Subject: Pneumatic glove for hand rehabilitation

We supply home-therapy equipment and need a soft pneumatic glove that closes and opens the left hand of people recovering from a stroke. We expect to sell 20,000 a year. It is a cheap product, bought by families rather than clinics.

It should fit a medium to large adult hand: wrist 66 by 42 mm, middle finger about 90 mm from knuckle to tip, fingertips up to 18 mm wide. The wearer must be able to put it on with the other hand.

Each finger should curl through at least 135 degrees in all, and the thumb through 90. We need a closing moment of at least 0.1 N m on every digit, still there at full curl. The hand should close in about 2 seconds, be opened again under power, and hold a light cup or ball of 0.2 kg. A therapist must be able to rest any digit while the others train.

With the hand open, nothing on the digits may stand more than 25 mm above the skin, or sleeves and tables get in the way. The glove may weigh 200 g at most, not counting the supply hose. We want nothing electrical on the hand. It should last a year at one hour a day, indoors.

Our table unit stands about a metre away. It has one air outlet, which gives +100 kPa or -60 kPa, with a relief valve at 130 kPa. The pump moves about 11 litres a minute of free air. The outlet is a bayonet socket of 7.1 mm bore, for 2.4 mm pins that measure 9.6 mm over their ends and sit 3 mm from the socket's face.

Please propose a design, with processes and suppliers of your choice.

## Design

## What the hand asks of the air

The hard target is 0.1 N m at full curl from only 100 kPa, with 25 mm of height. The cup asks less: a fifth of 0.2 kg is 0.4 N, and at 96 mm from the knuckle that is 0.038 N m. Life matters too. At 2 s to close and 2 s to open, an hour a day makes 900 × 365 = 330,000 cycles.

An actuator on the palm side would lie between hand and cup, so it goes on the back. There it must grow longer while the layer under it does not; the difference curls the digit. Suction then reverses it.

## Choosing what grows and what holds

| Choice | Option | At the brief's limits | Result |
|---|---|---|---|
| Actuator | Smooth rubber tube, 17 mm outside, 1.5 mm wall | For 135° it must grow 27 mm on 119 mm, or 23 %. At 1 MPa modulus the wall pulls back 73 mm² × 0.23 = 17 N; the air gives 15 N | Fails |
| | Folded bellows, 17 mm | Folds open instead of stretching | Chosen |
| Bellows size | Scaled to 14 mm | 90 mm² × 0.1 MPa × 10 mm = 0.09 N m before losses | Too weak |
| | 20 mm | Crest 27.5 mm above the skin at the index knuckle | Too high |
| Anchoring | Separate hoops on cloth | Cloth alone stretches 13.3 N / 27.6 N = 48 % | Stretches too much |
| | Hoops on one unbroken strip | Strip and cloth: 13.3 N / 123.6 N = 11 % | Chosen |
| Resting a digit | Solenoid valves on the cuff | Electrical parts on the hand | Ruled out |
| | Five hand stopcocks | One hose, no wires | Chosen |

The stretch figures assume moduli of 3 MPa for the strip and 0.6 MPa for the cloth.

## Moment at full curl

The folds' mean inside diameter is 13 mm, so the air acts on 133 mm² and pushes with 13.3 N. The bellows' axis lies 12 mm above the cloth's face, and the neutral layer of strip and cloth about 0.55 mm above it. The lever is 11.4 mm, which gives 0.15 N m before losses.

Losses grow with the curl. A long finger bends 160° over seven groups of folds, or 0.40 rad each, so each group is drawn out by 0.40 × 11.4 = 4.6 mm. At an estimated 0.45 N/mm that costs 2 N. After stretch and bending are taken off as well, this is left:

| Digit | Groups | Curl | Moment at 100 kPa |
|---|---|---|---|
| Thumb | 5 | 105° | 0.118 N m |
| Index, middle, ring | 7 | 160° | 0.115 N m |
| Little finger | 6 | 150° | 0.112 N m |

There is no motor, gear or bearing. The height of the hoops is the lever, the strip is the hinge, and the wearer's joints end the stroke.

## A bellows that has to survive suction

Each group has four folds at 2.2 mm pitch, with a 0.4 mm wall. Plain necks of 10.5 mm, with a 0.5 mm wall, sit in the hoops. At 130 kPa a neck carries 0.13 × 10 / (2 × 0.5) = 1.3 MPa, which is low against the PVC's 17 MPa or so. Suction is worse: a free neck would flatten at an estimated 40 kPa, and the unit pulls 60. Every neck is therefore cemented into its hoop, which keeps it round.

## One moulding for strip, hoops and caps

The strip is 16 by 2 mm. The hoops are 7 mm long at 17 mm pitch, which leaves 10 mm gaps for folds 9.3 mm long. The crests clear the strip by 1.5 mm.

Those gaps also let a needle in. Two rows of lockstitch, 2 mm inside the strip's edges, hold it to the cloth. No needle reaches under the caps, so their soles are bonded. Two studs set the bare spine on the panel for sewing. At the fingertip a woven stay doubles the cloth where the tip cap pulls on its stitches.

## Pieces and how they are made

| Pieces | Material | Process | What it asks of the shape |
|---|---|---|---|
| 5 spines, three lengths | TPU, 55 Shore A | Injection moulding | One core pin, held by the mould's halves in every gap; feet cored from below |
| 5 bellows, three lengths | Plasticised PVC, 90 Shore A | Blow moulding | Parison thick at the folds, thin at the necks; blow pin calibrates the spout |
| Back panel, cuff, straps, pockets, fingertips | Loop-faced neoprene, 2 mm | Steel-rule die cutting | Flat blanks only |
| 5 tip stays | Coated woven cloth, 0.5 mm | Die cutting | One forked outline for all digits |
| Stopcocks, manifold, hose plug, O-ring | PC and LDPE; acetal; NBR | Bought | Barbs for 6 × 4 tube |
| Tubes, thread, binding, hook tape | Soft PVC; textiles | Bought by length | None |

At 20,000 gloves a year the moulds are shared by 100,000 spines and 100,000 bellows. The three long fingers use the same two parts. The cloth needs only cheap dies and a screen for the grip print: silicone dots on the outer face of the pockets and fingertips, printed while the blanks lie flat. The loop facing takes hook tape anywhere else.

## Air from one hose to five digits

The hose enters one end of the manifold. Four side barbs feed the fingers, and the far end feeds a tube that loops round to the thumb. Each branch passes its own stopcock. All open digits move together, since they share one pressure; a shut stopcock keeps whatever air its digit holds, so a digit is drawn open before its stopcock is shut.

The five bellows hold about 60 cm³ straight and 80 cm³ curled. Closing from full suction takes in 80 × 2 - 60 × 0.4 = 136 cm³ of free air, plus the tubes' share. The pump moves 183 cm³/s unloaded and less under pressure, so 2 s looks possible.

## Sewing first, air last

1. Join the cuff's back, little side flap and back panel.
2. Bond and sew on the spines with their stays, then the pockets and fingertips.
3. Add the thumb side flap, wrist band, binding and straps.
4. Cement each upper tube to its bellows and leak-test the pair. Draw it tube first through the hoops, held wide by an expander, pull the tip cap over the closed end, and cement the necks.
5. Push on the stopcocks, the fingers' lower tubes, the manifold, the thumb's lower tube, the hose and its plug. The hose is cut to a metre or more.

Lower tubes, stopcocks and manifold can be replaced. A cemented bellows cannot, so it must last the year itself, which the present folds don't.

## Check against the brief

| Target | Verdict |
|---|---|
| Curl 135° and 90° | Met by calculation: 150° or more, and 105° |
| 0.1 N m at full curl | To be worked out again for the rounder crests: with the sharp ones it is at least 0.112 N m, on assumed moduli; measure on first samples |
| Opening under power | 0.06 MPa × 133 mm² × 11.4 mm = 0.09 N m before losses; to be tested on stiff hands |
| 0.2 kg cup | Met when it lies in the fingers. Upright, on bare cloth at friction 0.5, the thumb would have to press with 2 N and gives 0.118 / 0.059 = 2 N: no margin, so a full cup could slip. Thumb and fingers therefore have a silicone grip print: at friction 1, a press of 1 N is enough; to be tested, with wet cups too |
| Close in 2 s | To be tested |
| 25 mm above the skin | Met at the drawn sizes only, narrowly: highest near the index knuckle, where a strap is sewn under the panel, 2 + 2 + 12 + 8.5 = 24.5 mm. The tolerances of both cloths, spine and bellows have yet to be added up against the 0.5 mm left, and the rounder crests must stand no higher |
| 200 g | Met by estimate: about 173 g, with 2 g for the grip print, though over my own budget of 160 g |
| Hand sizes | Wrist of 66 × 42 mm and fingertips of 18 mm: met, with no slack; at the cuff's edge the elastic binding takes up 0.6 mm a side and must give. Middle finger: 96 mm from knuckle flexure to cloth end, and about 91 mm inside at half the finger's depth: met by calculation; to be tested. Cut 3 mm shorter, it would have 88 mm inside, and a 90 mm finger would have to stretch the cloth |
| Put on with the other hand | Cuff opens down the palm and straps peel open; to be tested |
| Rest any digit; nothing electrical | Met: a stopcock for each digit, and only air comes to the hand |
| Table unit | Met: 6.9 mm spigot with O-ring for the 7.1 mm bore, and 2.4 mm bayonet pins, 9.6 mm over their ends and 3 mm from the face; stopcocks rated 3 bar |
| One year's use | Missed with the folds as they are, see below; the rounder ones are to be tested |
| Cheap | Not costed, and no suppliers chosen yet: prices for moulds, bought parts and sewing must be asked for before release |

The weak spot is the fold. Its sharp crests leave a notch inside, at an estimated 9 MPa against about 17 MPa for the PVC, so fatigue comes first on the test list. Over half the static strength is too much for 330,000 cycles: the crests must be rounded until the inside has a radius too, to be worked out together with the folds' stiffness, as it may cost moment. The model below still lacks the rounder crests, and can't be released without them. Warm folds may also bow between hoops near 100 kPa, or pucker under suction; the new folds must be made stiff enough for both, by calculation first. The parison's thick zones must follow the folds to within about 1 mm. Whether neighbouring actuators clear each other in a full fist is still to be worked out with the digits curled.

design.py (build123d, millimetres) builds the pieces and their assembly, and ends with product, the parts list, where each made piece names the folder of its shop programs. Its other words: bodies: what moves as one, the first standing still; joins: how the copies of a body hold; joints: a tree, each at 0 in the pose drawn; stops: copies that meet at the end of a range; cables: drawn only; order: each copy with the way it comes from, and how far; show: about six seconds of the product at work; stands: false if it is held, hung or bolted down; slings: cloth or cord fast to two bodies; in_place: wound, tied or threaded where it sits; limbs: a latch, tab or flap that bends as part of its piece; yearly: how many are made in a year; spec: the ratings, loads, sizes and flows of such a product; drives: what moves each axis; tools: tool points with their payload. Part 1 of 2:

FILE: design.py
"""Pneumatic hand rehabilitation glove, left hand, as it is worn with the digits straight.

Every piece is built with x across, y toward the fingertips and z away from the skin.
"""

import math
from collections import namedtuple
from itertools import accumulate, pairwise

from build123d import *


def pose(x, y, z, fan, lean, roll):
    """A frame that stands upright and faces -y; then rolled about its length, leant back and fanned to the right."""
    return Pos(x, y, z) * Rot(0, fan, 0) * Rot(-lean, 0, 0) * Rot(0, 0, roll) * Rot(90, 0, 0)


# ---- Bellows: one blow moulding a digit, of plasticised PVC, 90 Shore A, from a programmed parison
GROUPS = {"Thumb": 5, "Little": 6, "Long": 7}  # groups of folds; the spine has a flexure under each
PITCH, GAP = 17, 10  # of the hoops, and between two of them
FOLDS, FOLD_PITCH, GROUP_L = 4, 2.2, 9.3
CREST_D, CREST_R, NECK_D, ROOT_R = 17, 0.3, 10.5, 0.2
FOLD_WALL, NECK_WALL, WALL_RAMP = 0.4, 0.5, 0.3
TIP_NECK_L = 4.5
INLET_NECK_L = {"Thumb": 0.5, "Little": 0.5, "Long": 5.5}
SHOULDER_L, SPOUT_D, SPOUT_L = 1.5, 5, 7  # the upper tube is stretched over the spout and fixed with solvent cement
AXIS_H = 12

# ---- Spine: strip, base cap, hoops and tip cap are one moulding of TPU, 55 Shore A
# The unbroken strip takes the bellows' thrust and bends between the hoops; it is sewn to the glove in every gap, and bonded under the caps
STRIP_W, STRIP_T, STRIP_EDGE, STRIP_CORNER = 16, 2, 0.6, 2
HOOP_W, HOOP_L, HOOP_EDGE, FOOT_LEAN = 14.5, PITCH - GAP, 1, 6
Cap = namedtuple("Cap", "length mouth end edge")  # its widths toward the folds and at its far end, and the radius round that end
HOOP = Cap(HOOP_L, HOOP_W, HOOP_W, HOOP_EDGE)
TAPERED_CAP, SQUARE_CAP = Cap(12, 15.5, 12.5, 2.5), Cap(12.5, 16, 15, 1.5)
BASE_CAP, BASE_HOOP = Cap(15, 16, 16, 1.5), Cap(HOOP_L, 15.5, 15.5, 1.5)
TIP_CAPS = {"Thumb": SQUARE_CAP, "Little": SQUARE_CAP, "Long": TAPERED_CAP}
BASE_CAPS = {"Thumb": BASE_HOOP, "Little": BASE_HOOP, "Long": BASE_CAP}
CAP_MOUTH_EDGE = 0.7
MOULD_LINE_W, MOULD_LINE_H = 0.4, 0.1
SOCKET_D, LEAD_IN = NECK_D + 0.1, 0.3
CORING_H, CORING_WALL, CORING_R, CORE_DRAFT = 5.1, 1.6, 1.2, 1  # each foot is cored from below
STUD_D, STUD_HEIGHTS, STUD_HOLE_D = 3, (1.5, 2.4), 3.2  # two studs set the spine on the cloth for sewing; the longer takes the tip stay too

# ---- Tubes and barbs: barbs to suit 6 x 4 soft tube
TUBE_D, TUBE_BORE = 6, 4
SLEEVE_L, SLEEVE_MOUTH_D, SLEEVE_BULGE_D = 8, 6.6, 7.2
BARB_L, BARB_SHANK_L, BARB_SHANK_D, BARB_CREST_D, BARB_TIP_D, BARB_BORE = 7, 3.5, 4.5, 5.2, 4.3, 2.2
BARB_GRIP = 0.06  # the tube is drawn as stretched; its free bore is 0.5 under the shank and 1.2 under the crest
DRAFT = 0.55  # degrees, in the fittings' bores and on the stopcock's cone
TAPER = math.tan(math.radians(DRAFT))

# ---- Stopcock, a catalogue part
BARREL_D, BARREL_BORE, BARREL_LOW, BARREL_TOP = 9, 6.6, -6.5, 6
COLLAR_D, COLLAR_H, RIM_H, PORT_FACE, BARB_ROOT_R = 10, 3.3, 1, 5.1, 0.4
LIP_D, LIP_H = 5.3, 1.4
PLUG_GRIP = 0.04  # on the diameter: the soft, greased plug seals at 1.4 MPa, stays set, and turns with 0.05 N m
TAIL_D, BEAD_D, BEAD_H, TAIL_BORE, TAIL_SLIT = 5, 5.9, 1.2, 3, 2
HUB_D, HUB_NECK_D, HUB_GAP, HUB_TOP, HUB_BORE, PLUG_CORE = 10, 9.8, 0.15, 11.5, 4.2, 2.8
WING_SPAN, WING_W, WING_EDGE, WING_LOW = 24, 3.8, 0.5, 8
LUG_REACH, LUG_W, VALVE_TURN = 4.75, 2, 90  # the two lugs bear 0.23 N m

# ---- Manifold and hose plug, catalogue parts
MANIFOLD_L, MANIFOLD_D = 34, 6
RING_D, RING_W, RIB_W, RIB_TOP = 7.6, 1, 0.9, 3.5
BRANCH_PITCH, BRANCH_FIRST, BRANCH_FACE, BRANCH_COLLAR_D, BRANCH_COLLAR_T = 8, 14, 5, 6.4, 0.6
GRIP_D, GRIP_L, SPIGOT_D, SPIGOT_L = 9, 10, 6.9, 12  # for a bayonet socket of 7.1 mm bore in the table unit
BAYONET_D, BAYONET_SPAN, BAYONET_AT = 2.4, 9.6, 3
ORING_BORE, ORING_CORD, ORING_AT, GROOVE_D, GROOVE_W = 5, 1.2, 9, 5.2, 1.6

# ---- Cloth: neoprene faced with a looped jersey that takes hook tape
CLOTH = 2
FINGER_W, TIP_W, TIP_R = 23, 22, 10
THUMB_WEB, THUMB_NOSE_WEB = 25, 15  # from the thumb's spine to the cloth's inner edge, at the pocket's mouth and at its end
THUMB_EDGE = FINGER_W / 2  # to its outer edge
# A pocket is two flat cuts that arch under the digit: a trough that rises toward its end, and a fingertip that closes it along a mitred seam
Pocket = namedtuple("Pocket", "radius wrap rise")
FINGER_POCKET, THUMB_POCKET = Pocket(TIP_W / 2, 180, 10), Pocket(14, 140, 18)
POCKET_DEPTH, FINGERTIP_RISE = 14, 65  # the depth at that seam; degrees
# Woven cloth doubles the neoprene where the tip cap pulls on its stitches. Its head is caught in the fingertip's seam; its forked tail suits all five digits
STAY_L, STAY_HEAD_L, STAY_W, STAY_FORK, STAY_T = 33, 14, 17, 2.5, 0.5
# The first flexure on the flat panel; from there to the pocket's mouth and to the cloth's end; degrees at knuckle and tip
Digit = namedtuple("Digit", "at heading size mouth end curl")
DIGITS = {
    "thumb": Digit((60, -43), 53, "Thumb", 51, 93, (55, 50)),
    "index": Digit((26, -11.5), 10, "Long", 59, 118, (85, 75)),
    "middle": Digit((0.5, -2.5), 3.5, "Long", 60, 130, (85, 75)),
    "ring": Digit((-20, -12), -5.5, "Long", 72, 128, (85, 75)),
    "little": Digit((-38.5, -22.5), -17.5, "Little", 68, 115, (80, 70)),
}
KNUCKLE = 3  # the flexure over the knuckle
CROTCHES, CROTCH_R = {"index": (19, 40), "middle": (-10.5, 40), "ring": (-39.5, 28)}, 2  # on each finger's left
WEB_CORNER, WEB_CORNER_R, WEB_AT, WEB_R = (68, 0.5), 20, 18, 18
THREAD_D, OVERLOCK_INSET, OVERLOCK_W, OVERLOCK_STEP, OVERLOCK_H = 0.5, 0.5, 1.8, 1, 0.4
THREAD_T, OVERLOCK_DROP, LOCKSTITCH_AT = 0.2, CLOTH + 1, STRIP_W / 2 - STRIP_T
OVERHANG = {"thumb": 1, "little": -1}  # on this side the base hoop stands off the hand, and the stitches begin at the first flexure
ZIGZAG_W, ZIGZAG_STEP, STRAP_SEAM_L, TACK_STITCHES = 3, 2, 45, 4
BOX_INSET = 2  # of the box stitch from a hook patch's edge

Roll = namedtuple("Roll", "at heading side angle radius")  # a rolled bend: its middle line on the flat, and the side that falls away
INDEX_ROLL, THUMB_ROLL = Roll((16, 0), 5, 1, 7, 12), Roll((49.5, 0), 21, 1, 68, 16)
RING_ROLL, LITTLE_ROLL = Roll((-9.5, 0), -1.5, -1, 10, 12), Roll((-33, 0), -13, -1, 12, 12)
FACETS = {"thumb": [INDEX_ROLL, THUMB_ROLL], "index": [INDEX_ROLL], "middle": [], "ring": [RING_ROLL], "little": [RING_ROLL, LITTLE_ROLL]}
PANEL_ROLLS = [FACETS["thumb"], FACETS["little"]]

WRIST_W, WRIST_T, WRIST_L = 70, 46, 43
SIDE_ROLL = Roll((-34, -52), -32, -1, 57, 14)  # round the little finger's edge of the hand
LITTLE_SEAM_AT = 5  # of one side seam, from the middle of the little finger's spine
THUMB_CREASE = 24  # degrees at the other, which runs under the thumb's spine
PALM_RISE = 15  # degrees: the hand thins from the wrist to the knuckles
LITTLE_FLAP_L, THUMB_FLAP_L, THUMB_FLAP_SIDE, FLAP_R = 56, 30, 15, 8  # from the wrist band along the palm, and along the side seam
LITTLE_FLAP_LOBE, THUMB_FLAP_W = (40, 49), 24
PALM_SLIT = 2  # the cuff opens down the palm
BINDING_W, BINDING_T = 8, 0.6
STRAP_W, STRAP_AT, STRAP_ROOT, STRAP_LAP, STRAP_END = 32, 11, 18, 38, 2.5
HOOK_T, HOOK_MARGIN, WRIST_HOOK_W, PALM_HOOK_W = 1, 3, 25, 20
PALM_STRAP_L, PALM_STRAP_W, PALM_STRAP_AT, PALM_HOOK_L, PALM_HOOK_END = 52, 25, (-21, 15.5), 20, 6
# The knuckle strap is sewn under the index knuckle, runs through the thumb's web and along the palm's crease, and hooks on the cuff under the little finger
KNUCKLE_STRAP_L, KNUCKLE_STRAP_W, KNUCKLE_STRAP_AT, KNUCKLE_HOOK_L, KNUCKLE_HOOK_W = 124, 20, (20, 13), 22, 16
WEB_ROLL = Roll((18, 0), -11, 1, 100, 5)

# ---- Where things lie
PANEL = pose(0, -30, 176.5, 0, 13, -18)
WRIST = pose(-1, -38, 78.5, 8, 22, -20)
PALM = WRIST * Pos(0, WRIST_L, -WRIST_T / 2) * Rot(PALM_RISE, 0, 0) * Rot(0, 180, 0)
MANIFOLD = pose(-31, -69.5, 80, 3, 16, -29)
VALVES = {
    "thumb": pose(45, -51, 109, 21, 33, 75),
    "index": pose(-6.5, -68.5, 118.5, 33, 3, -24),
    "middle": pose(-19.5, -67, 118.5, 13, 3, -39),
    "ring": pose(-30, -52, 117.5, 9, 24, -40),
    "little": pose(-36, -38.5, 123, -4, 25, -123),
}
THUMB_LOOP = [(30, -71, 89), (12, -82, 85)]
HOSE_BEND = [(-88, -42, 60)]
PLUG = pose(-104, -36, GRIP_L + SPIGOT_L, 0, 0, 0)  # the hose runs on for a metre or more to the table unit; it is drawn short


# ================================================================ Layout


def allowance(roll):
    """The width of cloth that a rolled bend takes."""
    return math.radians(roll.angle) * (roll.radius + CLOTH / 2)


def roll_start(roll):
    """On the flat: y along the line where the bend begins, x across the bend."""
    return Pos(*roll.at) * Rot(0, 0, -roll.heading + (0 if roll.side > 0 else 180)) * Pos(-allowance(roll) / 2, 0)


def turned(roll, share=1):
    """Takes the cloth that lies a share of the way through a bend from the flat to its place."""
    outer = roll.radius + CLOTH
    return roll_start(roll) * Pos(0, 0, -outer) * Rot(0, share * roll.angle, 0) * Pos(-share * allowance(roll), 0, outer) * roll_start(roll).inverse()


def facet(rolls):
    return math.prod((turned(roll) for roll in rolls), start=Location())


def draped(x, y, *chains):
    """Where a spot of the flat comes to lie."""
    shares = [(roll, point(roll_start(roll).inverse(), x, y).X / allowance(roll)) for chain in chains for roll in chain]
    return math.prod((turned(roll, min(share, 1)) for roll, share in shares if share > 0), start=Location()) * Pos(x, y)


def roll_about(frame, axis, side, angle, radius):
    """The roll that takes cloth lying in a frame round an axis under it."""
    x, y, _ = point(frame.inverse(), *axis.position)
    heading = math.degrees(math.atan(axis.direction.dot(way(frame, x=1)) / axis.direction.dot(way(frame, y=1))))
    roll = Roll((x, y), heading, side, angle, radius)
    return roll._replace(at=tuple(point(roll_start(roll), allowance(roll)))[:2])


def roll_onto(frame, plane, side, radius):
    """The roll that takes cloth lying in a frame onto another plane."""
    first, second = (face.offset(-radius - CLOTH) for face in (Plane(frame), plane))
    return roll_about(frame, first.intersect(second), side, first.z_dir.get_angle(second.z_dir), radius)


def roll_cut(frame, rolls, plane, depth=CLOTH):
    """On the flat: the curve in which a plane cuts the last of a chain of rolls, so deep under the cloth's face."""
    roll, steps, curve = rolls[-1], math.ceil(rolls[-1].angle / 8), []
    for share in (k / steps for k in range(steps + 1)):
        ruling = roll_start(roll) * Pos(share * allowance(roll), 0)
        bent = frame * facet(rolls[:-1]) * turned(roll, share) * ruling
        along = (plane.origin - point(bent, z=-depth)).dot(plane.z_dir) / way(bent, y=1).dot(plane.z_dir)
        curve.append(tuple(point(ruling, y=along))[:2])
    return curve


def flat_corner(frame, rolls, first, second, depth=CLOTH):
    """On the flat: where two planes meet the cloth beyond a chain of rolls."""
    face = frame * facet(rolls)
    return tuple(point(face.inverse(), *Plane(face).offset(-depth).intersect(first.intersect(second))))[:2]


def flat_place(name):
    """On the flat: a digit's first flexure, with y along the digit."""
    return Pos(*DIGITS[name].at) * Rot(0, 0, -DIGITS[name].heading)


def on_flat(name, x, y):
    return tuple(point(flat_place(name), x, y))[:2]


def place(name):
    return PANEL * facet(FACETS[name]) * flat_place(name)


def flexure(k):
    """How far along a digit flexure k lies. Hoop k stands half a pitch further on."""
    return (k - 1) * PITCH


def last_flexure(name):
    return flexure(GROUPS[DIGITS[name].size])


def studs(size):
    """(x, y) of the studs, under the middle flexure and the last."""
    return [(0, flexure(k)) for k in (GROUPS[size] // 2 + 1, GROUPS[size])]


def tip_mouth(size):
    return flexure(GROUPS[size]) + GAP / 2


def spine_ends(size):
    return -GAP / 2 - BASE_CAPS[size].length, tip_mouth(size) + TIP_CAPS[size].length


def spout_root(size):
    """Where the upper tube meets the bellows' shoulder, inside the base cap."""
    return -GAP / 2 - INLET_NECK_L[size] - SHOULDER_L


def point(frame, x=0, y=0, z=0):
    return (frame * Pos(x, y, z)).position


def way(frame, x=0, y=0, z=0):
    return point(frame, x, y, z) - frame.position


# ================================================================ Spine and bellows


def foot(width, z):
    """Half the width of a hoop's foot, which narrows from the ring to its sole."""
    lean = math.radians(FOOT_LEAN)
    return width / 2 / math.cos(lean) - (AXIS_H - z) * math.tan(lean)


def hoop_section(width, y):
    """A ring about the bellows axis on its foot, on the plane at y."""
    high = AXIS_H - width / 2 * math.sin(math.radians(FOOT_LEAN))
    side, low = foot(width, high), foot(width, 0)
    with BuildSketch(Plane.XZ.offset(-y)) as section:
        with BuildLine():
            Polyline((-side, high), (-low, 0), (low, 0), (side, high))
            ThreePointArc((side, high), (0, AXIS_H + width / 2), (-side, high))
        make_face()
    return section.sketch


def round_section(profile, height=0):
    """Half of something round about a line along y, from (radius, y) points."""
    with BuildSketch(Plane.XY.offset(height)) as section:
        Polygon(*profile, align=None)
    return section.sketch


def crown_edges(part, y):
    return [e for e in part.edges() if all(abs((e @ t).Y - y) < 1e-3 for t in (0, 1)) and e.center().Z > STRIP_T]


def mould_line(start, end):
    """The fine ridge along a crown where the mould parts, from one (y, width) to another."""
    with BuildPart() as ridge:
        for y, width in (start, end):
            with BuildSketch(Plane.XZ.offset(-y)):
                with Locations((0, AXIS_H + width / 2)):
                    Polygon((-MOULD_LINE_W, -MOULD_LINE_H), (MOULD_LINE_W, -MOULD_LINE_H), (0, MOULD_LINE_H), align=None)
        loft(ruled=True)
    return ridge.part


BELLOWS_AXIS = Axis((0, 0, AXIS_H), (0, 1, 0))


def bellows_section(size, neck_wall=0, fold_wall=0):
    """Half of the bellows as a solid, the walls' thickness under its skin: spout, shoulder, sharp folds between necks, and closed tip."""
    crest, root, neck, spout = CREST_D / 2 - CREST_R, NECK_D / 2 + ROOT_R, NECK_D / 2 - neck_wall, SPOUT_D / 2 - neck_wall
    crest_r, root_r = CREST_R - fold_wall, ROOT_R + fold_wall
    end_flank = (GROUP_L - (FOLDS - 1) * FOLD_PITCH) / 2
    runs = [end_flank, *[FOLD_PITCH / 2] * (2 * FOLDS - 2), end_flank]
    flanks = [90, *(math.degrees(math.acos((crest_r + root_r) / math.hypot(crest - root, run)) - math.atan2(crest - root, run)) for run in runs), 90]
    mouth, shoulder, dome = spout_root(size) - SPOUT_L, spout_root(size) + neck_wall / 2, tip_mouth(size) + TIP_NECK_L
    lead, ramps = [(0, mouth), (spout, mouth), (spout, shoulder), (neck, shoulder + SHOULDER_L)], [WALL_RAMP] if neck_wall else []
    with BuildSketch() as section:
        with BuildLine():
            for start in (flexure(k + 1) - GROUP_L / 2 for k in range(GROUPS[size])):
                lead += [(neck, start - ramp) for ramp in ramps]
                for k, y in enumerate(accumulate(runs, initial=start)):
                    turn = 180 - flanks[k] - flanks[k + 1]
                    if k % 2 and crest_r < 0:
                        lead.append((crest + crest_r / math.cos(math.radians(turn / 2)), y))
                        continue
                    arc = CenterArc((crest, y), crest_r, flanks[k] - 90, turn) if k % 2 else CenterArc((root, y), root_r, 270 - flanks[k], -turn)
                    Polyline(*lead, arc @ 0)
                    lead = [arc @ 1]
                lead += [(neck, y + ramp) for ramp in ramps]
            Polyline(*lead, (neck, dome))
            CenterArc((0, dome), neck, 0, 90)
            Line((0, dome + neck), (0, mouth))
        make_face()
    return section.sketch


def bellows(size):
    with BuildPart() as skin:
        revolve(bellows_section(size), Axis.Y)
        revolve(bellows_section(size, NECK_WALL, FOLD_WALL), Axis.Y, mode=Mode.SUBTRACT)
    return skin.part


def make_thumb_bellows():
    return bellows("Thumb")


def make_little_bellows():
    return bellows("Little")


def make_long_bellows():
    return bellows("Long")


def hoops(size):
    """Base cap, hoops and tip cap, each with the frame at its mouth."""
    between = [(Pos(0, flexure(k) + GAP / 2), HOOP) for k in range(1, GROUPS[size])]
    return [(Pos(0, -GAP / 2) * Rot(0, 0, 180), BASE_CAPS[size]), *between, (Pos(0, tip_mouth(size)), TIP_CAPS[size])]


def hoop(cap):
    """A hoop or cap before it is bored, from its mouth at y = 0."""
    narrowing = (cap.mouth - cap.end) / cap.length
    with BuildPart() as block:
        if narrowing:
            loft([hoop_section(cap.mouth, 0), hoop_section(cap.end, cap.length)], ruled=True)
        else:
            extrude(hoop_section(cap.mouth, 0), amount=cap.length, dir=(0, 1, 0))
        fillet(crown_edges(block, cap.length), cap.edge)
        fillet(crown_edges(block, 0), HOOP_EDGE if cap is HOOP else CAP_MOUTH_EDGE)
        add(mould_line(*[(y, cap.mouth - narrowing * y) for y in (HOOP_EDGE, cap.length - cap.edge)]))
    return block.part


def spine_bore(size):
    """What the one core pin forms: the tube's way into the base cap, the seats of the necks, and the socket in the tip cap."""
    start, shoulder, dome = spine_ends(size)[0] - STRIP_EDGE, spout_root(size), tip_mouth(size) + TIP_NECK_L
    with BuildPart() as bore:
        with BuildSketch(Plane(BELLOWS_AXIS.position, x_dir=(0, 0, -1), z_dir=(1, 0, 0))):
            with BuildLine():
                Polyline((0, dome + SOCKET_D / 2), (0, start), (SLEEVE_BULGE_D / 2, start), (SLEEVE_BULGE_D / 2, shoulder + SHOULDER_L / 3), (SOCKET_D / 2, shoulder + SHOULDER_L), (SOCKET_D / 2, dome))
                CenterArc((0, dome), SOCKET_D / 2, 0, 90)
            make_face()
        revolve(axis=BELLOWS_AXIS)
    return bore.part


def corings(size):
    """The pockets that take the lumps out of the feet."""
    with BuildPart() as pockets:
        with BuildSketch():
            for frame, cap in hoops(size):
                with Locations(frame * Pos(0, cap.length / 2)):
                    RectangleRounded(2 * (foot(cap.end, 0) - CORING_WALL), cap.length - 2 * CORING_WALL, CORING_R)
        extrude(amount=CORING_H, taper=CORE_DRAFT)
    return pockets.part


def spine(size):
    start, end = spine_ends(size)
    nose = TIP_CAPS[size]
    half = [(STRIP_W / 2, start + STRIP_EDGE), (STRIP_W / 2, tip_mouth(size) + STRIP_CORNER), (foot(nose.end, 0) - STRIP_EDGE, end - nose.edge)]
    with BuildPart() as moulding:
        with BuildSketch() as plan:
            Polygon(*half, *[(-x, y) for x, y in half[::-1]], align=None)
            fillet(plan.vertices(), STRIP_CORNER)
        extrude(amount=STRIP_T)
        fillet(moulding.faces().sort_by(Axis.Z)[-1].edges(), STRIP_EDGE)
        add([frame * hoop(cap) for frame, cap in hoops(size)])
        for at, height in zip(studs(size), STUD_HEIGHTS):
            with Locations(at):
                Cone(STUD_D / 2 - LEAD_IN, STUD_D / 2, height, align=(Align.CENTER, Align.CENTER, Align.MAX))
        add([spine_bore(size), corings(size)], mode=Mode.SUBTRACT)
    return moulding.part


def make_thumb_spine():
    return spine("Thumb")


def make_little_spine():
    return spine("Little")


def make_long_spine():
    return spine("Long")


# ================================================================ Air fittings


def barb_profile(root, less=0):
    """(radius, y) of a barb whose tube stops at y = root."""
    return [((d - less) / 2, root + y) for d, y in ((BARB_SHANK_D, 0), (BARB_SHANK_D, BARB_SHANK_L), (BARB_CREST_D, BARB_SHANK_L), (BARB_TIP_D, BARB_L))]


def barb(root):
    """A solid barb along y, on a stub from the origin."""
    with BuildPart() as stub:
        revolve(round_section([(0, 0), (BARB_SHANK_D / 2, 0), *barb_profile(root)[1:], (0, root + BARB_L)]), Axis.Y)
    return stub.part


def core_pin(length):
    """A drafted bore along y that is narrowest at the origin."""
    with BuildPart() as pin:
        Cone(BARB_BORE / 2, BARB_BORE / 2 + TAPER * length, length, rotation=(-90, 0, 0), align=(Align.CENTER, Align.CENTER, Align.MIN))
    return pin.part


def stop_notches():
    """Two gaps in the collar. The plug's lugs lie along x when the cock is open and along y when it is shut."""
    with BuildPart() as notches:
        for turn in (0, 180):
            with BuildSketch(Plane.XY.offset(BARREL_TOP).rotated((0, 0, turn))):
                with Locations((-LUG_W / 2, -LUG_W / 2)):
                    Rectangle(COLLAR_D, COLLAR_D, align=Align.MIN)
            extrude(amount=-COLLAR_H, taper=DRAFT)
    return notches.part


def seat_radius(z):
    """The cone in which the plug seals."""
    return BARREL_BORE / 2 + TAPER * z


def stopcock_seat():
    lip, mouth = BARREL_LOW + LIP_H, BARREL_TOP - LEAD_IN
    with BuildPart() as seat:
        with BuildSketch(Plane.XZ):
            Polygon((0, BARREL_LOW), (LIP_D / 2, BARREL_LOW), (LIP_D / 2, lip - LEAD_IN), (seat_radius(lip), lip), (seat_radius(mouth), mouth), (seat_radius(mouth) + LEAD_IN, BARREL_TOP), (0, BARREL_TOP), align=None)
        revolve(axis=Axis.Z)
    return seat.part


def make_stopcock_body():
    collar, rim = BARREL_TOP - COLLAR_H, BARREL_LOW + RIM_H
    with BuildPart() as body:
        with BuildSketch(Plane.XZ):
            Polygon((0, BARREL_LOW), (COLLAR_D / 2, BARREL_LOW), (COLLAR_D / 2, rim), (BARREL_D / 2, rim), (BARREL_D / 2, collar), (COLLAR_D / 2, collar), (COLLAR_D / 2, BARREL_TOP), (0, BARREL_TOP), align=None)
        revolve(axis=Axis.Z)
        for turn in (0, 180):
            add(barb(PORT_FACE), rotation=(0, 0, turn))
        fillet([edge for edge in body.edges() if edge.geom_type == GeomType.BSPLINE], BARB_ROOT_R)
        add(stopcock_seat(), mode=Mode.SUBTRACT)
        Cylinder(BARB_BORE / 2, 2 * (PORT_FACE + BARB_L), rotation=(90, 0, 0), mode=Mode.SUBTRACT)
        add(stop_notches(), mode=Mode.SUBTRACT)
    return body.part


def make_stopcock_plug():
    bead, shoulder, hub = BARREL_LOW - HUB_GAP, -PLUG_CORE, BARREL_TOP + HUB_GAP
    low, high = (seat_radius(z) + PLUG_GRIP / 2 for z in (shoulder + LEAD_IN, hub))
    with BuildPart() as plug:
        with BuildSketch(Plane.XZ):
            Polygon(
                (0, -PLUG_CORE), (TAIL_BORE / 2, -PLUG_CORE), (TAIL_BORE / 2, bead - BEAD_H), (TAIL_D / 2, bead - BEAD_H), (BEAD_D / 2, bead - LEAD_IN), (BEAD_D / 2, bead),
                (TAIL_D / 2, bead), (TAIL_D / 2, shoulder), (low - LEAD_IN, shoulder), (low, shoulder + LEAD_IN), (high, hub), (HUB_NECK_D / 2, hub), (HUB_NECK_D / 2, WING_LOW), (0, WING_LOW), align=None,
            )
        revolve(axis=Axis.Z)
        # The tail is slit into two legs that snap under the body's lip
        with BuildSketch(Plane.YZ):
            with Locations((0, shoulder)):
                Trapezoid(TAIL_SLIT, shoulder - bead + 2 * BEAD_H, 88, align=(Align.CENTER, Align.MAX))
        extrude(amount=BARREL_D, both=True, mode=Mode.SUBTRACT)
        with BuildSketch(Plane.XY.offset(WING_LOW)) as wings:
            RectangleRounded(WING_W, WING_SPAN, WING_W / 3)
            Circle(HUB_D / 2)
            fillet(wings.vertices().filter_by(lambda v: 1 < abs(v.Y) < HUB_D / 2), WING_W / 2)
        extrude(amount=HUB_TOP - WING_LOW)
        fillet(plug.faces().sort_by(Axis.Z)[-1].edges(), WING_EDGE)
        with BuildSketch(Plane.XY.offset(hub)):
            Rectangle(2 * LUG_REACH, LUG_W)
        extrude(amount=-COLLAR_H, taper=DRAFT)
        with Locations((0, 0, PLUG_CORE)):
            Cone(TAIL_BORE / 2, HUB_BORE / 2, HUB_TOP - PLUG_CORE + HUB_GAP, align=(Align.CENTER, Align.CENTER, Align.MIN), mode=Mode.SUBTRACT)
        Cylinder(BARB_BORE / 2, HUB_D, rotation=(90, 0, 0), mode=Mode.SUBTRACT)
    return plug.part


BRANCHES = {name: BRANCH_FIRST - k * BRANCH_PITCH for k, name in enumerate(("index", "middle", "ring", "little"))}


def make_manifold():
    with BuildPart() as manifold:
        Cylinder(MANIFOLD_D / 2, MANIFOLD_L, rotation=(0, 90, 0))
        Box(MANIFOLD_L, RIB_W, 2 * RIB_TOP)
        with Locations(*[(k * (MANIFOLD_L - RING_W) / 2, 0, 0) for k in (-1, 0, 1)]):
            Cylinder(RING_D / 2, RING_W, rotation=(0, 90, 0))
        ends, branches = [Rot(0, 0, turn) for turn in (90, -90)], [Pos(x, 0) for x in BRANCHES.values()]
        with Locations(*ends):
            add(barb(MANIFOLD_L / 2))
        with Locations(*branches):
            add(barb(BRANCH_FACE))
            with Locations((0, BRANCH_FACE - BRANCH_COLLAR_T / 2)):
                Cylinder(BRANCH_COLLAR_D / 2, BRANCH_COLLAR_T, rotation=(90, 0, 0))
            add(core_pin(BRANCH_FACE + BARB_L), mode=Mode.SUBTRACT)
        with Locations(*ends):
            add(core_pin(MANIFOLD_L / 2 + BARB_L), mode=Mode.SUBTRACT)
    return manifold.part


def make_hose_plug():
    groove, end = -GRIP_L - ORING_AT, -GRIP_L - SPIGOT_L
    waist = [(GRIP_D / 2, 0), (GRIP_D / 2, -2), (SPIGOT_D / 2, -3), (SPIGOT_D / 2, 3 - GRIP_L), (GRIP_D / 2, 2 - GRIP_L), (GRIP_D / 2, -GRIP_L)]
    seat = [(SPIGOT_D / 2, groove + GROOVE_W / 2), (GROOVE_D / 2, groove + GROOVE_W / 2), (GROOVE_D / 2, groove - GROOVE_W / 2), (SPIGOT_D / 2, groove - GROOVE_W / 2)]
    with BuildPart() as plug:
        revolve(round_section([(0, BARB_L), *barb_profile(0)[::-1], *waist, (SPIGOT_D / 2, -GRIP_L), *seat, (SPIGOT_D / 2, end + 1), (SPIGOT_D / 2 - 0.6, end), (0, end)]), Axis.Y)
        with Locations((0, -GRIP_L - BAYONET_AT)):
            Cylinder(BAYONET_D / 2, BAYONET_SPAN)
        with Locations(Pos(0, -GRIP_L), Pos(0, -GRIP_L) * Rot(0, 0, 180)):
            add(core_pin(GRIP_L + BARB_L), mode=Mode.SUBTRACT)
    return plug.part


def make_o_ring():
    with BuildPart() as ring:
        Torus((ORING_BORE + ORING_CORD) / 2, ORING_CORD / 2)
    return ring.part


def sleeve(seat):
    """The end of a tube, swollen over a barb or spout of that profile."""
    with BuildPart() as end:
        with BuildSketch():
            with BuildLine():
                inside = Polyline((SLEEVE_MOUTH_D / 2, 0), *seat, (TUBE_BORE / 2, SLEEVE_L), (TUBE_D / 2, SLEEVE_L))
                Spline(inside @ 0, (SLEEVE_BULGE_D / 2, BARB_SHANK_L), inside @ 1, tangents=[(0, 1), (0, 1)])
            make_face()
        revolve(axis=Axis.Y)
    return end.part


def tube(start, end, *through, first_seat=None):
    """Soft tube between two barbs, or a spout and a barb, each given as the frame at its root."""
    seat = barb_profile(0, BARB_GRIP)
    with BuildPart() as hose:
        with BuildLine() as path:
            Spline(point(start, y=SLEEVE_L), *through, point(end, y=SLEEVE_L), tangents=[way(start, y=1), way(end, y=-1)])
        with BuildSketch(Plane(point(start, y=SLEEVE_L), z_dir=way(start, y=1))):
            Circle(TUBE_D / 2)
            Circle(TUBE_BORE / 2, mode=Mode.SUBTRACT)
        sweep(path=path.wire())
        add([start * sleeve(first_seat or seat), end * sleeve(seat)])
    return hose.part


def valve_port(name, turn):
    return VALVES[name] * Rot(0, 0, turn) * Pos(0, PORT_FACE)


def manifold_port(name):
    if name in BRANCHES:
        return MANIFOLD * Pos(BRANCHES[name], BRANCH_FACE)
    return MANIFOLD * Rot(0, 0, -90 if name == "thumb" else 90) * Pos(0, MANIFOLD_L / 2)


def make_upper_tube(name):
    spout = place(name) * Pos(0, spout_root(DIGITS[name].size), AXIS_H) * Rot(0, 0, 180)
    return tube(spout, valve_port(name, 0), first_seat=[((SPOUT_D - BARB_GRIP) / 2, y) for y in (0, SPOUT_L)])


def make_lower_tube(name):
    return tube(valve_port(name, 180), manifold_port(name), *(THUMB_LOOP if name == "thumb" else []))


def make_supply_hose():
    return tube(manifold_port("hose"), PLUG, *HOSE_BEND)


# ================================================================ Die-cut cloth


def blank(outline, holes=()):
    """A flat pattern from its corners (x, y) or (x, y, radius), and the middles of its stud holes."""
    with BuildSketch() as pattern:
        Polygon(*[corner[:2] for corner in outline], align=None)
        for x, y, radius in (corner for corner in outline if len(corner) > 2):
            fillet(pattern.vertices().sort_by_distance((x, y, 0))[0], radius)
        for hole in holes:
            with Locations(hole):
                Circle(STUD_HOLE_D / 2, mode=Mode.SUBTRACT)
    return pattern.sketch


def crossing(pattern, frame):
    """Where the y axis of a frame enters and leaves a flat pattern."""
    line = Axis(frame.position, way(frame, y=1))
    along = [(hit - line.position).dot(line.direction) for edge in pattern.edges() for hit in edge.find_intersection_points(line)]
    return min(along), max(along)


def past(roll, share):
    """All of the flat beyond a share of a bend."""
    return roll_start(roll) * Pos(share * allowance(roll), -500) * Face(Wire.make_polygon([(0, 0), (1000, 0), (1000, 1000), (0, 1000)]))


def corner_shares(pattern, roll):
    """How far through a bend the pattern's sharp corners lie."""
    edges = pattern.face().outer_wire().order_edges()
    corners = [after @ 0 for before, after in zip(edges, [*edges[1:], edges[0]]) if (before % 1).get_angle(after % 0) > 10]
    shares = {round(point(roll_start(roll).inverse(), *corner).X / allowance(roll), 6) for corner in corners}
    return [0, *sorted(share for share in shares if 0.01 < share < 0.99), 1]


def cloth(outline, *chains, holes=()):
    """A die-cut piece with its face on z = 0, laid over each chain of rolled bends in turn."""
    pattern = blank(outline, holes)
    flats, bends = [pattern.cut(*(past(chain[0], 0) for chain in chains)) if chains else pattern], []
    for chain in chains:
        for k, roll in enumerate(chain):
            rest = Sketch(pattern.intersect(past(roll, 1)))
            flats.append(facet(chain[: k + 1]) * (rest.cut(past(chain[k + 1], 0)) if chain[k + 1 :] else rest))
            for first, last in pairwise(corner_shares(pattern, roll)):
                steps = max(math.ceil((last - first) * roll.angle / 8), 2)
                bends.append([])
                for share in (first + (last - first) * i / steps for i in range(steps + 1)):
                    ruling = roll_start(roll) * Pos(share * allowance(roll), 0)
                    low, high = crossing(pattern, ruling)
                    section = Face(Wire.make_polygon([(0, low, 0), (0, high, 0), (0, high, -CLOTH), (0, low, -CLOTH)]))
                    bends[-1].append(facet(chain[:k]) * turned(roll, share) * ruling * section)
    with BuildPart() as piece:
        for flat in flats:
            extrude(flat, amount=-CLOTH, dir=way(flat.location, z=1))
        for sections in bends:
            loft(sections)
    return piece.part


def tip_outline(name):
    """The cloth over a pocket, from the pocket's mouth."""
    length = DIGITS[name].end - DIGITS[name].mouth
    if name == "thumb":
        return [(THUMB_EDGE, 0), (THUMB_EDGE, length, TIP_R), (-THUMB_NOSE_WEB, length, TIP_R), (-THUMB_WEB, 0)]
    return [(FINGER_W / 2, 0), (TIP_W / 2, length, TIP_R), (-TIP_W / 2, length, TIP_R), (-FINGER_W / 2, 0)]


def cuff_seam():
    """Where the orange cloth butts on the black, from the little finger's edge to the thumb's spine."""
    half = FINGER_W / 2
    steps = [on_flat(name, x, 0) for name, x in (("little", -half), ("little", HOOP_W / 2), ("ring", -HOOP_W / 2), ("ring", HOOP_W / 2), ("middle", -STRIP_W / 2))]
    return [*steps, (*on_flat("index", half, 0), 40), (64, -30, 5), on_flat("thumb", 0, 0)]


def panel_outline():
    """Round the one-piece back from the thumb to the little finger, then along the seam to the cuff."""
    half = FINGER_W / 2
    after = {name: [(*at, CROTCH_R)] for name, at in CROTCHES.items()}
    after["thumb"] = [(*WEB_CORNER, WEB_CORNER_R), (*on_flat("index", half, WEB_AT), WEB_R)]
    after["little"] = cuff_seam()
    corners = [on_flat("thumb", THUMB_EDGE, 0)]
    for name, digit in DIGITS.items():
        corners += [(*on_flat(name, x, digit.mouth + y), *radius) for x, y, *radius in tip_outline(name)] + after[name]
    return corners


def stud_holes():
    return [on_flat(name, *stud) for name, digit in DIGITS.items() for stud in studs(digit.size)]


def make_back_panel():
    return cloth(panel_outline(), *PANEL_ROLLS, holes=stud_holes())


def along_edge(outline, marks, pitch):
    """Evenly spaced (point, inward) along a pattern's edge, anticlockwise from beside one mark to beside the next."""
    edge = blank(outline).face().outer_wire()
    start, end = (edge.param_at_point(edge.closest_points(Vertex(*mark[:2], 0))[0]) for mark in marks)
    run = (end - start) % 1
    count = round(run * edge.length / pitch)
    return [(edge @ t, Vector(0, 0, 1).cross(edge % t)) for t in ((start + run * k / count) % 1 for k in range(count + 1))]


def seam_ends(name):
    """The overlock of each digit runs from one web to the next."""
    webs = [on_flat("thumb", THUMB_EDGE, 0), (60, 1), (44, 16), *[(x, y + 2 * CROTCH_R) for x, y in CROTCHES.values()], on_flat("little", -FINGER_W / 2, 0)]
    first = 0 if name == "thumb" else list(DIGITS).index(name) + 1
    return webs[first : first + 2]


def make_seam(name):
    """A digit's thread. Two rows of lockstitch hold the spine in every gap from the hand to the fingertip; there they run into the overlock, which goes round the panel's edge and holds the pocket."""
    digit, own = DIGITS[name], flat_place(name).inverse()
    spots = along_edge(panel_outline(), seam_ends(name), OVERLOCK_STEP)[1:-1]
    outer, edge = ([point(own, *(at + inward * inset)) for at, inward in spots] for inset in (-THREAD_T, 0))
    teeth = [point(own, *(at + inward * (OVERLOCK_INSET + OVERLOCK_W / (2 - k % 2)))) for k, (at, inward) in enumerate(spots)]
    with BuildPart() as thread:
        for inner, line, height in ((teeth, Polyline, OVERLOCK_H), (edge, Spline, -OVERLOCK_DROP)):
            with BuildSketch():
                with BuildLine():
                    Spline(*outer)
                    line(*inner)
                    Line(outer[0], inner[0])
                    Line(outer[-1], inner[-1])
                make_face()
            extrude(amount=height, dir=(0, 0, 1))
        with BuildSketch(Plane.XY.offset(-CLOTH)):
            for side in (-1, 1):
                start = OVERLOCK_STEP if side == OVERHANG.get(name) else OVERLOCK_STEP - GAP / 2
                end = digit.mouth + crossing(blank(tip_outline(name)), Pos(side * LOCKSTITCH_AT, 0))[1] + THREAD_T / 4
                with Locations((side * LOCKSTITCH_AT, (start + end) / 2)):
                    Rectangle(THREAD_D, end - start)
        extrude(amount=-THREAD_T)
    return thread.part


def strap_outline(length, width, end_radius):
    return [(0, -width / 2), (length, -width / 2, end_radius), (length, width / 2, end_radius), (0, width / 2)]


def strap_pattern(flats, bends, width, end_radius):
    """Outline and bends of a strap along x, from the lengths of its flats and the (angle, radius) between them."""
    x, rolls = flats[0], []
    for flat, (angle, radius) in zip(flats[1:], bends):
        roll = Roll((0, 0), 0, 1, angle, radius)
        rolls.append(roll._replace(at=(x + allowance(roll) / 2, 0)))
        x += allowance(roll) + flat
    return strap_outline(x, width, end_radius), rolls


WRIST_R, WRIST_FLAT, LAP_RISE = WRIST_T / 2, WRIST_W - WRIST_T, CLOTH + HOOK_T
WRIST_STRAP = strap_pattern([STRAP_ROOT, WRIST_FLAT, WRIST_FLAT, STRAP_END], [(180, WRIST_R), (180, WRIST_R + LAP_RISE / 2), (STRAP_LAP, WRIST_R + LAP_RISE)], STRAP_W, 0.5)
PALM_STRAP = strap_outline(PALM_STRAP_L, PALM_STRAP_W, PALM_STRAP_W / 2 - 1), []
STRAP_FRAME = WRIST * Pos(WRIST_FLAT / 2, STRAP_AT + STRAP_W / 2)
STRAP_PLACE = STRAP_FRAME * Pos(-STRAP_ROOT, 0, WRIST_R + CLOTH)
PALM_PLACE = PALM * Pos(*PALM_STRAP_AT) * Rot(0, -math.degrees(HOOK_T / (PALM_STRAP_L - PALM_HOOK_END - PALM_HOOK_L / 2)), 0) * Pos(0, 0, CLOTH)
KNUCKLE_PLACE = PANEL * facet(FACETS["index"]) * Pos(*KNUCKLE_STRAP_AT, -CLOTH)
KNUCKLE_ROLLS = [WEB_ROLL, roll_onto(KNUCKLE_PLACE * turned(WEB_ROLL), Plane(PALM).offset(HOOK_T + CLOTH), 1, SIDE_ROLL.radius)]
KNUCKLE_STRAP = strap_outline(KNUCKLE_STRAP_L, KNUCKLE_STRAP_W, KNUCKLE_STRAP_W / 2 - 1), KNUCKLE_ROLLS
KNUCKLE_END = KNUCKLE_PLACE * facet(KNUCKLE_ROLLS) * Pos(KNUCKLE_STRAP_L, 0, -CLOTH)


def make_wrist_strap():
    return cloth(WRIST_STRAP[0], WRIST_STRAP[1])


def make_palm_strap():
    return cloth(PALM_STRAP[0])


def make_knuckle_strap():
    return cloth(KNUCKLE_STRAP[0], KNUCKLE_STRAP[1])


def make_wrist_hook_patch():
    with BuildPart() as tape:
        with BuildSketch(Plane.YZ) as section:
            with Locations((0, WRIST_R + CLOTH + HOOK_T / 2)):
                Rectangle(WRIST_HOOK_W, HOOK_T)
        revolve(axis=Axis.Y, revolution_arc=STRAP_LAP)
        extrude(section.sketch, amount=HOOK_MARGIN - STRAP_ROOT)
    return tape.part


def hook_patch(end, length, width):
    """Hook tape that ends so far short of its strap."""
    with BuildPart() as tape:
        with Locations((-end - length / 2, 0, -HOOK_T / 2)):
            Box(length, width, HOOK_T)
    return tape.part


def make_palm_hook_patch():
    return hook_patch(PALM_HOOK_END, PALM_HOOK_L, PALM_HOOK_W)


def make_knuckle_hook_patch():
    return hook_patch(HOOK_MARGIN, KNUCKLE_HOOK_L, KNUCKLE_HOOK_W)


# ================================================================ Cuff: four flat cuts, butted and sewn

WRIST_SEAM = Plane(point(WRIST, y=WRIST_L), z_dir=way(WRIST, y=1))
BAND_HALF = (WRIST_FLAT - PALM_SLIT) / 2
WRIST_BAND = strap_pattern([BAND_HALF, WRIST_FLAT, BAND_HALF], [(180, WRIST_R - CLOTH)] * 2, WRIST_L, 0.5)
BAND_PLACE = WRIST * Pos(-PALM_SLIT / 2, WRIST_L / 2, -WRIST_T / 2) * Rot(0, 180, 0)
LITTLE_FLAP_PLACE = PANEL * facet(FACETS["little"])


def wrist_edge(rolls, first=0):
    """On the flat: where the wrist band's seam crosses a chain of rolls."""
    return [at for k in range(first, len(rolls)) for at in roll_cut(PANEL, rolls[: k + 1], WRIST_SEAM, CLOTH / 2)]


def side_seam(name, x=0):
    """On the flat: from the back panel to the wrist band, along a digit's spine."""
    return [on_flat(name, x, 0), flat_corner(PANEL, FACETS[name], WRIST_SEAM, Plane(point(place(name), x), z_dir=way(place(name), x=1)), CLOTH / 2)]


def cuff_back_pattern():
    """It goes on from the back panel to the wrist band, between the side seams."""
    return [*side_seam("little", LITTLE_SEAM_AT), *wrist_edge(FACETS["little"])[::-1], *wrist_edge(FACETS["thumb"]), side_seam("thumb")[1], *cuff_seam()[:0:-1]], *PANEL_ROLLS


def little_flap_pattern():
    """From the side seam round the little finger's edge of the hand to the middle of the palm."""
    rolls = [SIDE_ROLL, roll_onto(LITTLE_FLAP_PLACE * turned(SIDE_ROLL), Plane(PALM), -1, SIDE_ROLL.radius)]
    palm = (LITTLE_FLAP_PLACE * facet(rolls)).inverse() * PALM
    low, high, lobe = (tuple(point(palm, *at))[:2] for at in ((PALM_SLIT / 2, 0), (PALM_SLIT / 2, LITTLE_FLAP_L), LITTLE_FLAP_LOBE))
    return [cuff_seam()[0], *side_seam("little", LITTLE_SEAM_AT), *wrist_edge(FACETS["little"] + rolls, len(FACETS["little"])), low, (*high, FLAP_R), (*lobe, FLAP_R)][::-1], rolls


def thumb_flap_pattern():
    """From the middle of the palm round the ball of the thumb to the side seam."""
    side = place("thumb") * Pos(0, 0, -CLOTH / 2) * Rot(0, THUMB_CREASE, 0) * Pos(0, 0, CLOTH / 2)
    rolls, seam = [roll_onto(PALM, Plane(side), -1, SIDE_ROLL.radius)], Plane(point(side), z_dir=way(side, x=1))
    ends = [flat_corner(PALM, rolls, WRIST_SEAM.offset(y), seam, CLOTH / 2) for y in (0, THUMB_FLAP_SIDE)]
    return [(-PALM_SLIT / 2, 0), *roll_cut(PALM, rolls, WRIST_SEAM, CLOTH / 2), *ends, (-THUMB_FLAP_W, THUMB_FLAP_L, FLAP_R), (-PALM_SLIT / 2, THUMB_FLAP_L, FLAP_R)][::-1], rolls


def make_cuff_back():
    return cloth(*cuff_back_pattern())


def make_little_side_flap():
    return cloth(*little_flap_pattern())


def make_thumb_side_flap():
    return cloth(*thumb_flap_pattern())


def make_wrist_band():
    return cloth(*WRIST_BAND)


def make_cuff_binding():
    with BuildPart() as binding:
        for proud, mode in ((BINDING_T, Mode.ADD), (0, Mode.SUBTRACT)):
            with BuildSketch(Plane.XZ.offset(proud)):
                for out, ring in ((proud, Mode.ADD), (-CLOTH - proud, Mode.SUBTRACT)):
                    SlotOverall(WRIST_W + 2 * out, WRIST_T + 2 * out, mode=ring)
            extrude(amount=-BINDING_W - proud, mode=mode)
        with Locations((0, 0, -WRIST_T / 2)):
            Box(PALM_SLIT, WRIST_L, WRIST_T / 2, mode=Mode.SUBTRACT)
    return binding.part


# ================================================================ Pockets: y = 0 at the cloth's end, z = 0 on the back panel's inside


POCKETS = {name: THUMB_POCKET if name == "thumb" else FINGER_POCKET for name in DIGITS}


def elbow(pocket):
    """Where the axes of trough and fingertip meet."""
    rise, depth = math.radians(FINGERTIP_RISE), POCKET_DEPTH - pocket.radius
    return Pos(0, -pocket.radius / math.sin(rise) - depth / math.tan(rise), depth)


def mitre(pocket):
    return Plane(elbow(pocket) * Rot(-90 - (pocket.rise + FINGERTIP_RISE) / 2, 0, 0))


def pocket_wall(pocket, rise):
    """The side wall of trough or fingertip, where its arch begins."""
    return elbow(pocket) * Rot(-rise, 0, 0) * Rot(0, -pocket.wrap / 2, 0) * Pos(0, 0, pocket.radius)


def pocket_arch(pocket):
    roll = Roll((0, 0), 0, 1, pocket.wrap, pocket.radius - CLOTH)
    return [roll._replace(at=(allowance(roll) / 2, 0))]


def pocket_pattern(name):
    pocket = POCKETS[name]
    wall, arch = pocket_wall(pocket, pocket.rise), pocket_arch(pocket)
    mouth = Plane((0, DIGITS[name].mouth - DIGITS[name].end, 0), z_dir=way(wall, y=1))
    first, last = ([flat_corner(wall, rolls, Plane.XY, end) for end in (mitre(pocket), mouth)] for rolls in ([], arch))
    return [*first, *last[::-1], *roll_cut(wall, arch, mitre(pocket))[::-1]], arch


def fingertip_pattern(pocket):
    wall, arch, rim = pocket_wall(pocket, FINGERTIP_RISE), pocket_arch(pocket), Plane.XY.offset(STAY_T)
    first, last = (flat_corner(wall, rolls, rim, mitre(pocket)) for rolls in ([], arch))
    return [first, *roll_cut(wall, arch, mitre(pocket)), last, *roll_cut(wall, arch, rim)[::-1]], arch


def stay_outline():
    half = [(STAY_FORK / 2, -STAY_HEAD_L, 1), (STAY_FORK / 2, -STAY_L, 2), (STAY_W / 2, -STAY_L, 2), (STAY_W / 2, -STAY_HEAD_L, 1), (TIP_W / 2, -STAY_HEAD_L, 1), (TIP_W / 2, 0, TIP_R)]
    return [*half, *[(-x, y, radius) for x, y, radius in half[::-1]]]


def make_thumb_pocket():
    return cloth(*pocket_pattern("thumb"))


def make_index_pocket():
    return cloth(*pocket_pattern("index"))


def make_middle_pocket():
    return cloth(*pocket_pattern("middle"))


def make_ring_pocket():
    return cloth(*pocket_pattern("ring"))


def make_little_pocket():
    return cloth(*pocket_pattern("little"))


def make_thumb_fingertip():
    return cloth(*fingertip_pattern(THUMB_POCKET))


def make_fingertip():
    return cloth(*fingertip_pattern(FINGER_POCKET))


def make_tip_stay():
    with BuildPart() as stay:
        extrude(blank(stay_outline()), amount=-STAY_T)
    return stay.part


# ================================================================ Assembly

FINGERS = list(BRANCHES)
LONG = [name for name, digit in DIGITS.items() if digit.size == "Long"]


def stay_place(name):
    return place(name) * Pos(0, DIGITS[name].end, -CLOTH)

def pocket_middle(name):
    """Under the cloth's end, along the line halfway between its edges."""
    splay = math.degrees(math.atan2(THUMB_WEB - THUMB_NOSE_WEB, DIGITS[name].end - DIGITS[name].mouth))
    aside = Pos((THUMB_NOSE_WEB - THUMB_EDGE) / 2, 0) * Rot(0, 0, splay / 2) if name == "thumb" else Location()
    return stay_place(name) * Rot(0, 180, 0) * aside


def pocket_place(name):
    return pocket_middle(name) * pocket_wall(POCKETS[name], POCKETS[name].rise)


def fingertip_place(name):
    return pocket_middle(name) * pocket_wall(POCKETS[name], FINGERTIP_RISE)


def bellows_place(name):
    return place(name) * Pos(0, 0, AXIS_H)


if __name__ == "__main__":
    long_spine, long_bellows, fingertip, tip_stay = make_long_spine(), make_long_bellows(), make_fingertip(), make_tip_stay()
    body, plug = make_stopcock_body(), make_stopcock_plug()
    assembly = Compound(children=[
        PANEL * make_cuff_back(),  # Cuff back-1
        LITTLE_FLAP_PLACE * make_little_side_flap(),  # Little side flap-1
        PALM * make_thumb_side_flap(),  # Thumb side flap-1
        BAND_PLACE * make_wrist_band(),  # Wrist band-1
        WRIST * make_cuff_binding(),  # Cuff binding-1
        STRAP_PLACE * make_wrist_strap(),  # Wrist strap-1
        STRAP_FRAME * make_wrist_hook_patch(),  # Wrist hook patch-1
        PALM_PLACE * make_palm_strap(),  # Palm strap-1
        PALM_PLACE * Pos(PALM_STRAP_L, 0, -CLOTH) * make_palm_hook_patch(),  # Palm hook patch-1
        KNUCKLE_PLACE * make_knuckle_strap(),  # Knuckle strap-1
        KNUCKLE_END * make_knuckle_hook_patch(),  # Knuckle hook patch-1
        PANEL * make_back_panel(),  # Back panel-1
        pocket_place("thumb") * make_thumb_pocket(),  # Thumb pocket-1
        pocket_place("index") * make_index_pocket(),  # Index pocket-1
        pocket_place("middle") * make_middle_pocket(),  # Middle pocket-1
        pocket_place("ring") * make_ring_pocket(),  # Ring pocket-1
        pocket_place("little") * make_little_pocket(),  # Little pocket-1
        fingertip_place("thumb") * make_thumb_fingertip(),  # Thumb fingertip-1
        *[fingertip_place(name) * fingertip for name in FINGERS],  # Fingertip
        *[stay_place(name) * tip_stay for name in DIGITS],  # Tip stay
        place("thumb") * make_seam("thumb"),  # Thumb seam-1
        place("index") * make_seam("index"),  # Index seam-1
        place("middle") * make_seam("middle"),  # Middle seam-1
        place("ring") * make_seam("ring"),  # Ring seam-1
        place("little") * make_seam("little"),  # Little seam-1
        place("thumb") * make_thumb_spine(),  # Thumb spine-1
        *[place(name) * long_spine for name in LONG],  # Long spine
        place("little") * make_little_spine(),  # Little spine-1
        bellows_place("thumb") * make_thumb_bellows(),  # Thumb bellows-1
        *[bellows_place(name) * long_bellows for name in LONG],  # Long bellows
        bellows_place("little") * make_little_bellows(),  # Little bellows-1
        *[frame * body for frame in VALVES.values()],  # Stopcock body
        *[frame * plug for frame in VALVES.values()],  # Stopcock plug
        MANIFOLD * make_manifold(),  # Manifold-1
        make_upper_tube("thumb"),  # Thumb upper tube-1
        make_upper_tube("index"),  # Index upper tube-1
        make_upper_tube("middle"),  # Middle upper tube-1
        make_upper_tube("ring"),  # Ring upper tube-1
        make_upper_tube("little"),  # Little upper tube-1
        make_lower_tube("thumb"),  # Thumb lower tube-1
        make_lower_tube("index"),  # Index lower tube-1
        make_lower_tube("middle"),  # Middle lower tube-1
        make_lower_tube("ring"),  # Ring lower tube-1
        make_lower_tube("little"),  # Little lower tube-1
        make_supply_hose(),  # Supply hose-1
        PLUG * make_hose_plug(),  # Hose plug-1
        PLUG * Pos(0, -GRIP_L - ORING_AT) * Rot(90, 0, 0) * make_o_ring(),  # O-ring-1
    ])


# ================================================================ Product

ORANGE, THREAD, BLACK_CLOTH, BLUE, BLACK = "#d9702a fabric", "#b04418 fabric", "#131313 fabric", "#1f3c7c plastic", "#19191b rubber"
GRIP_PRINT = "#b04418 rubber"  # silicone dots, screen-printed on the cloth's outer face while the blanks lie flat
PRESSURE, RELIEF = 1.0, 1.3  # bar
WORKING_D = 13  # the mean diameter of the folds' inside
PISTON_AREA = math.pi / 4 * WORKING_D**2
FOLD_RATE = 0.45  # N for each mm that a group of folds is drawn out, as a mean up to full curl
STRIP_MODULUS, CLOTH_MODULUS = 3, 0.6  # MPa


def finger_torque(bar, digit):
    """N m at full curl, where it is least: the air's thrust about strip and cloth, less what it takes to draw out the folds and bend all three."""
    turn = math.radians(sum(digit.curl)) / GROUPS[digit.size]
    layers = [(STRIP_MODULUS * STRIP_W * STRIP_T, STRIP_T / 2), (CLOTH_MODULUS * FINGER_W * CLOTH, -CLOTH / 2)]
    stiffness = sum(layer for layer, _ in layers)
    neutral = sum(layer * z for layer, z in layers) / stiffness
    lever = AXIS_H - neutral
    thrust = (bar / 10 * PISTON_AREA - FOLD_RATE * turn * lever) / (1 + FOLD_RATE * GAP / stiffness)
    bending = sum(layer * (z**2 / 3 + (z - neutral) ** 2) for layer, z in layers) / GAP + FOLD_RATE * PISTON_AREA / (2 * math.pi)
    return (thrust * lever - bending * turn) / 1000


STROKE_SECONDS, GRASP = 2, 0.6  # a cup is held at this share of the stroke
TUBES = [f"{name.capitalize()} {which} tube" for name in DIGITS for which in ("upper", "lower")] + ["Supply hose"]
STOPCOCK = f"two-way stopcock with barbs for {TUBE_D} x {TUBE_BORE} tube, PC body and PE plug, 3 bar"
# The part of the back panel that each digit lifts
DIGIT_CLOTH = {
    "thumb": [[59.5, -60, -120], [120, 60, -15]],
    "index": [[19.7, 20, -14], [70, 140, 5]],
    "middle": [[-10.7, 25, -14], [19.7, 140, 5]],
    "ring": [[-42.5, 25, -14], [-10.7, 140, 5]],
    "little": [[-100, 12, -40], [-42.5, 140, 5]],
}


def made(names, material, finish, **more):
    return {name: {"folder": name.lower().replace(" ", "_"), "material": material, "finish": finish, **more} for name in names}


def soft_tube(name):
    return {"bought": f"soft PVC tube {TUBE_D} x {TUBE_BORE}, 70 Shore A, cut to length for the {name.lower()}", "material": "PVC", "finish": BLACK, "tube": TUBE_D, "flexible": True}


def copy_of(piece, among, item):
    return f"{piece}-{list(among).index(item) + 1}"


def step(copies, frame, x=0, y=0, z=0, travel=30):
    return {"put": copies, "from": list(way(frame, x, y, z)), "travel": travel}


def curl_axis(name):
    """The wearer's joints set the plane in which a digit curls: the fingers' axes follow the arch of the knuckles, so that they close side by side."""
    return list(way(place(name) if name == "thumb" else PANEL * facet(FACETS[name]), x=-1))


bodies, joints, limbs, drives, slings, stops, flows, tools = {"glove": ["Cuff back-1"]}, [], [], [], [], [], [], []
joins = [
    *[[panel, "Cuff back-1", "sew"] for panel in ("Back panel-1", "Little side flap-1", "Thumb side flap-1")], ["Little side flap-1", "Back panel-1", "sew"],
    *[["Wrist band-1", panel, "sew"] for panel in ("Cuff back-1", "Little side flap-1", "Thumb side flap-1", "Cuff binding-1")],
    ["Wrist strap-1", "Wrist band-1", "sew"], ["Wrist hook patch-1", "Wrist strap-1", "sew"],
    ["Palm strap-1", "Thumb side flap-1", "sew"], ["Palm hook patch-1", "Palm strap-1", "sew"],
    ["Knuckle strap-1", "Back panel-1", "sew"], ["Knuckle strap-1", "index knuckle", "sew"], ["Knuckle hook patch-1", "Knuckle strap-1", "sew"],
    ["Supply hose-1", "Manifold-1", "press"], ["Hose plug-1", "Supply hose-1", "press"],
]
sewing, actuators, plumbing = [], [], []
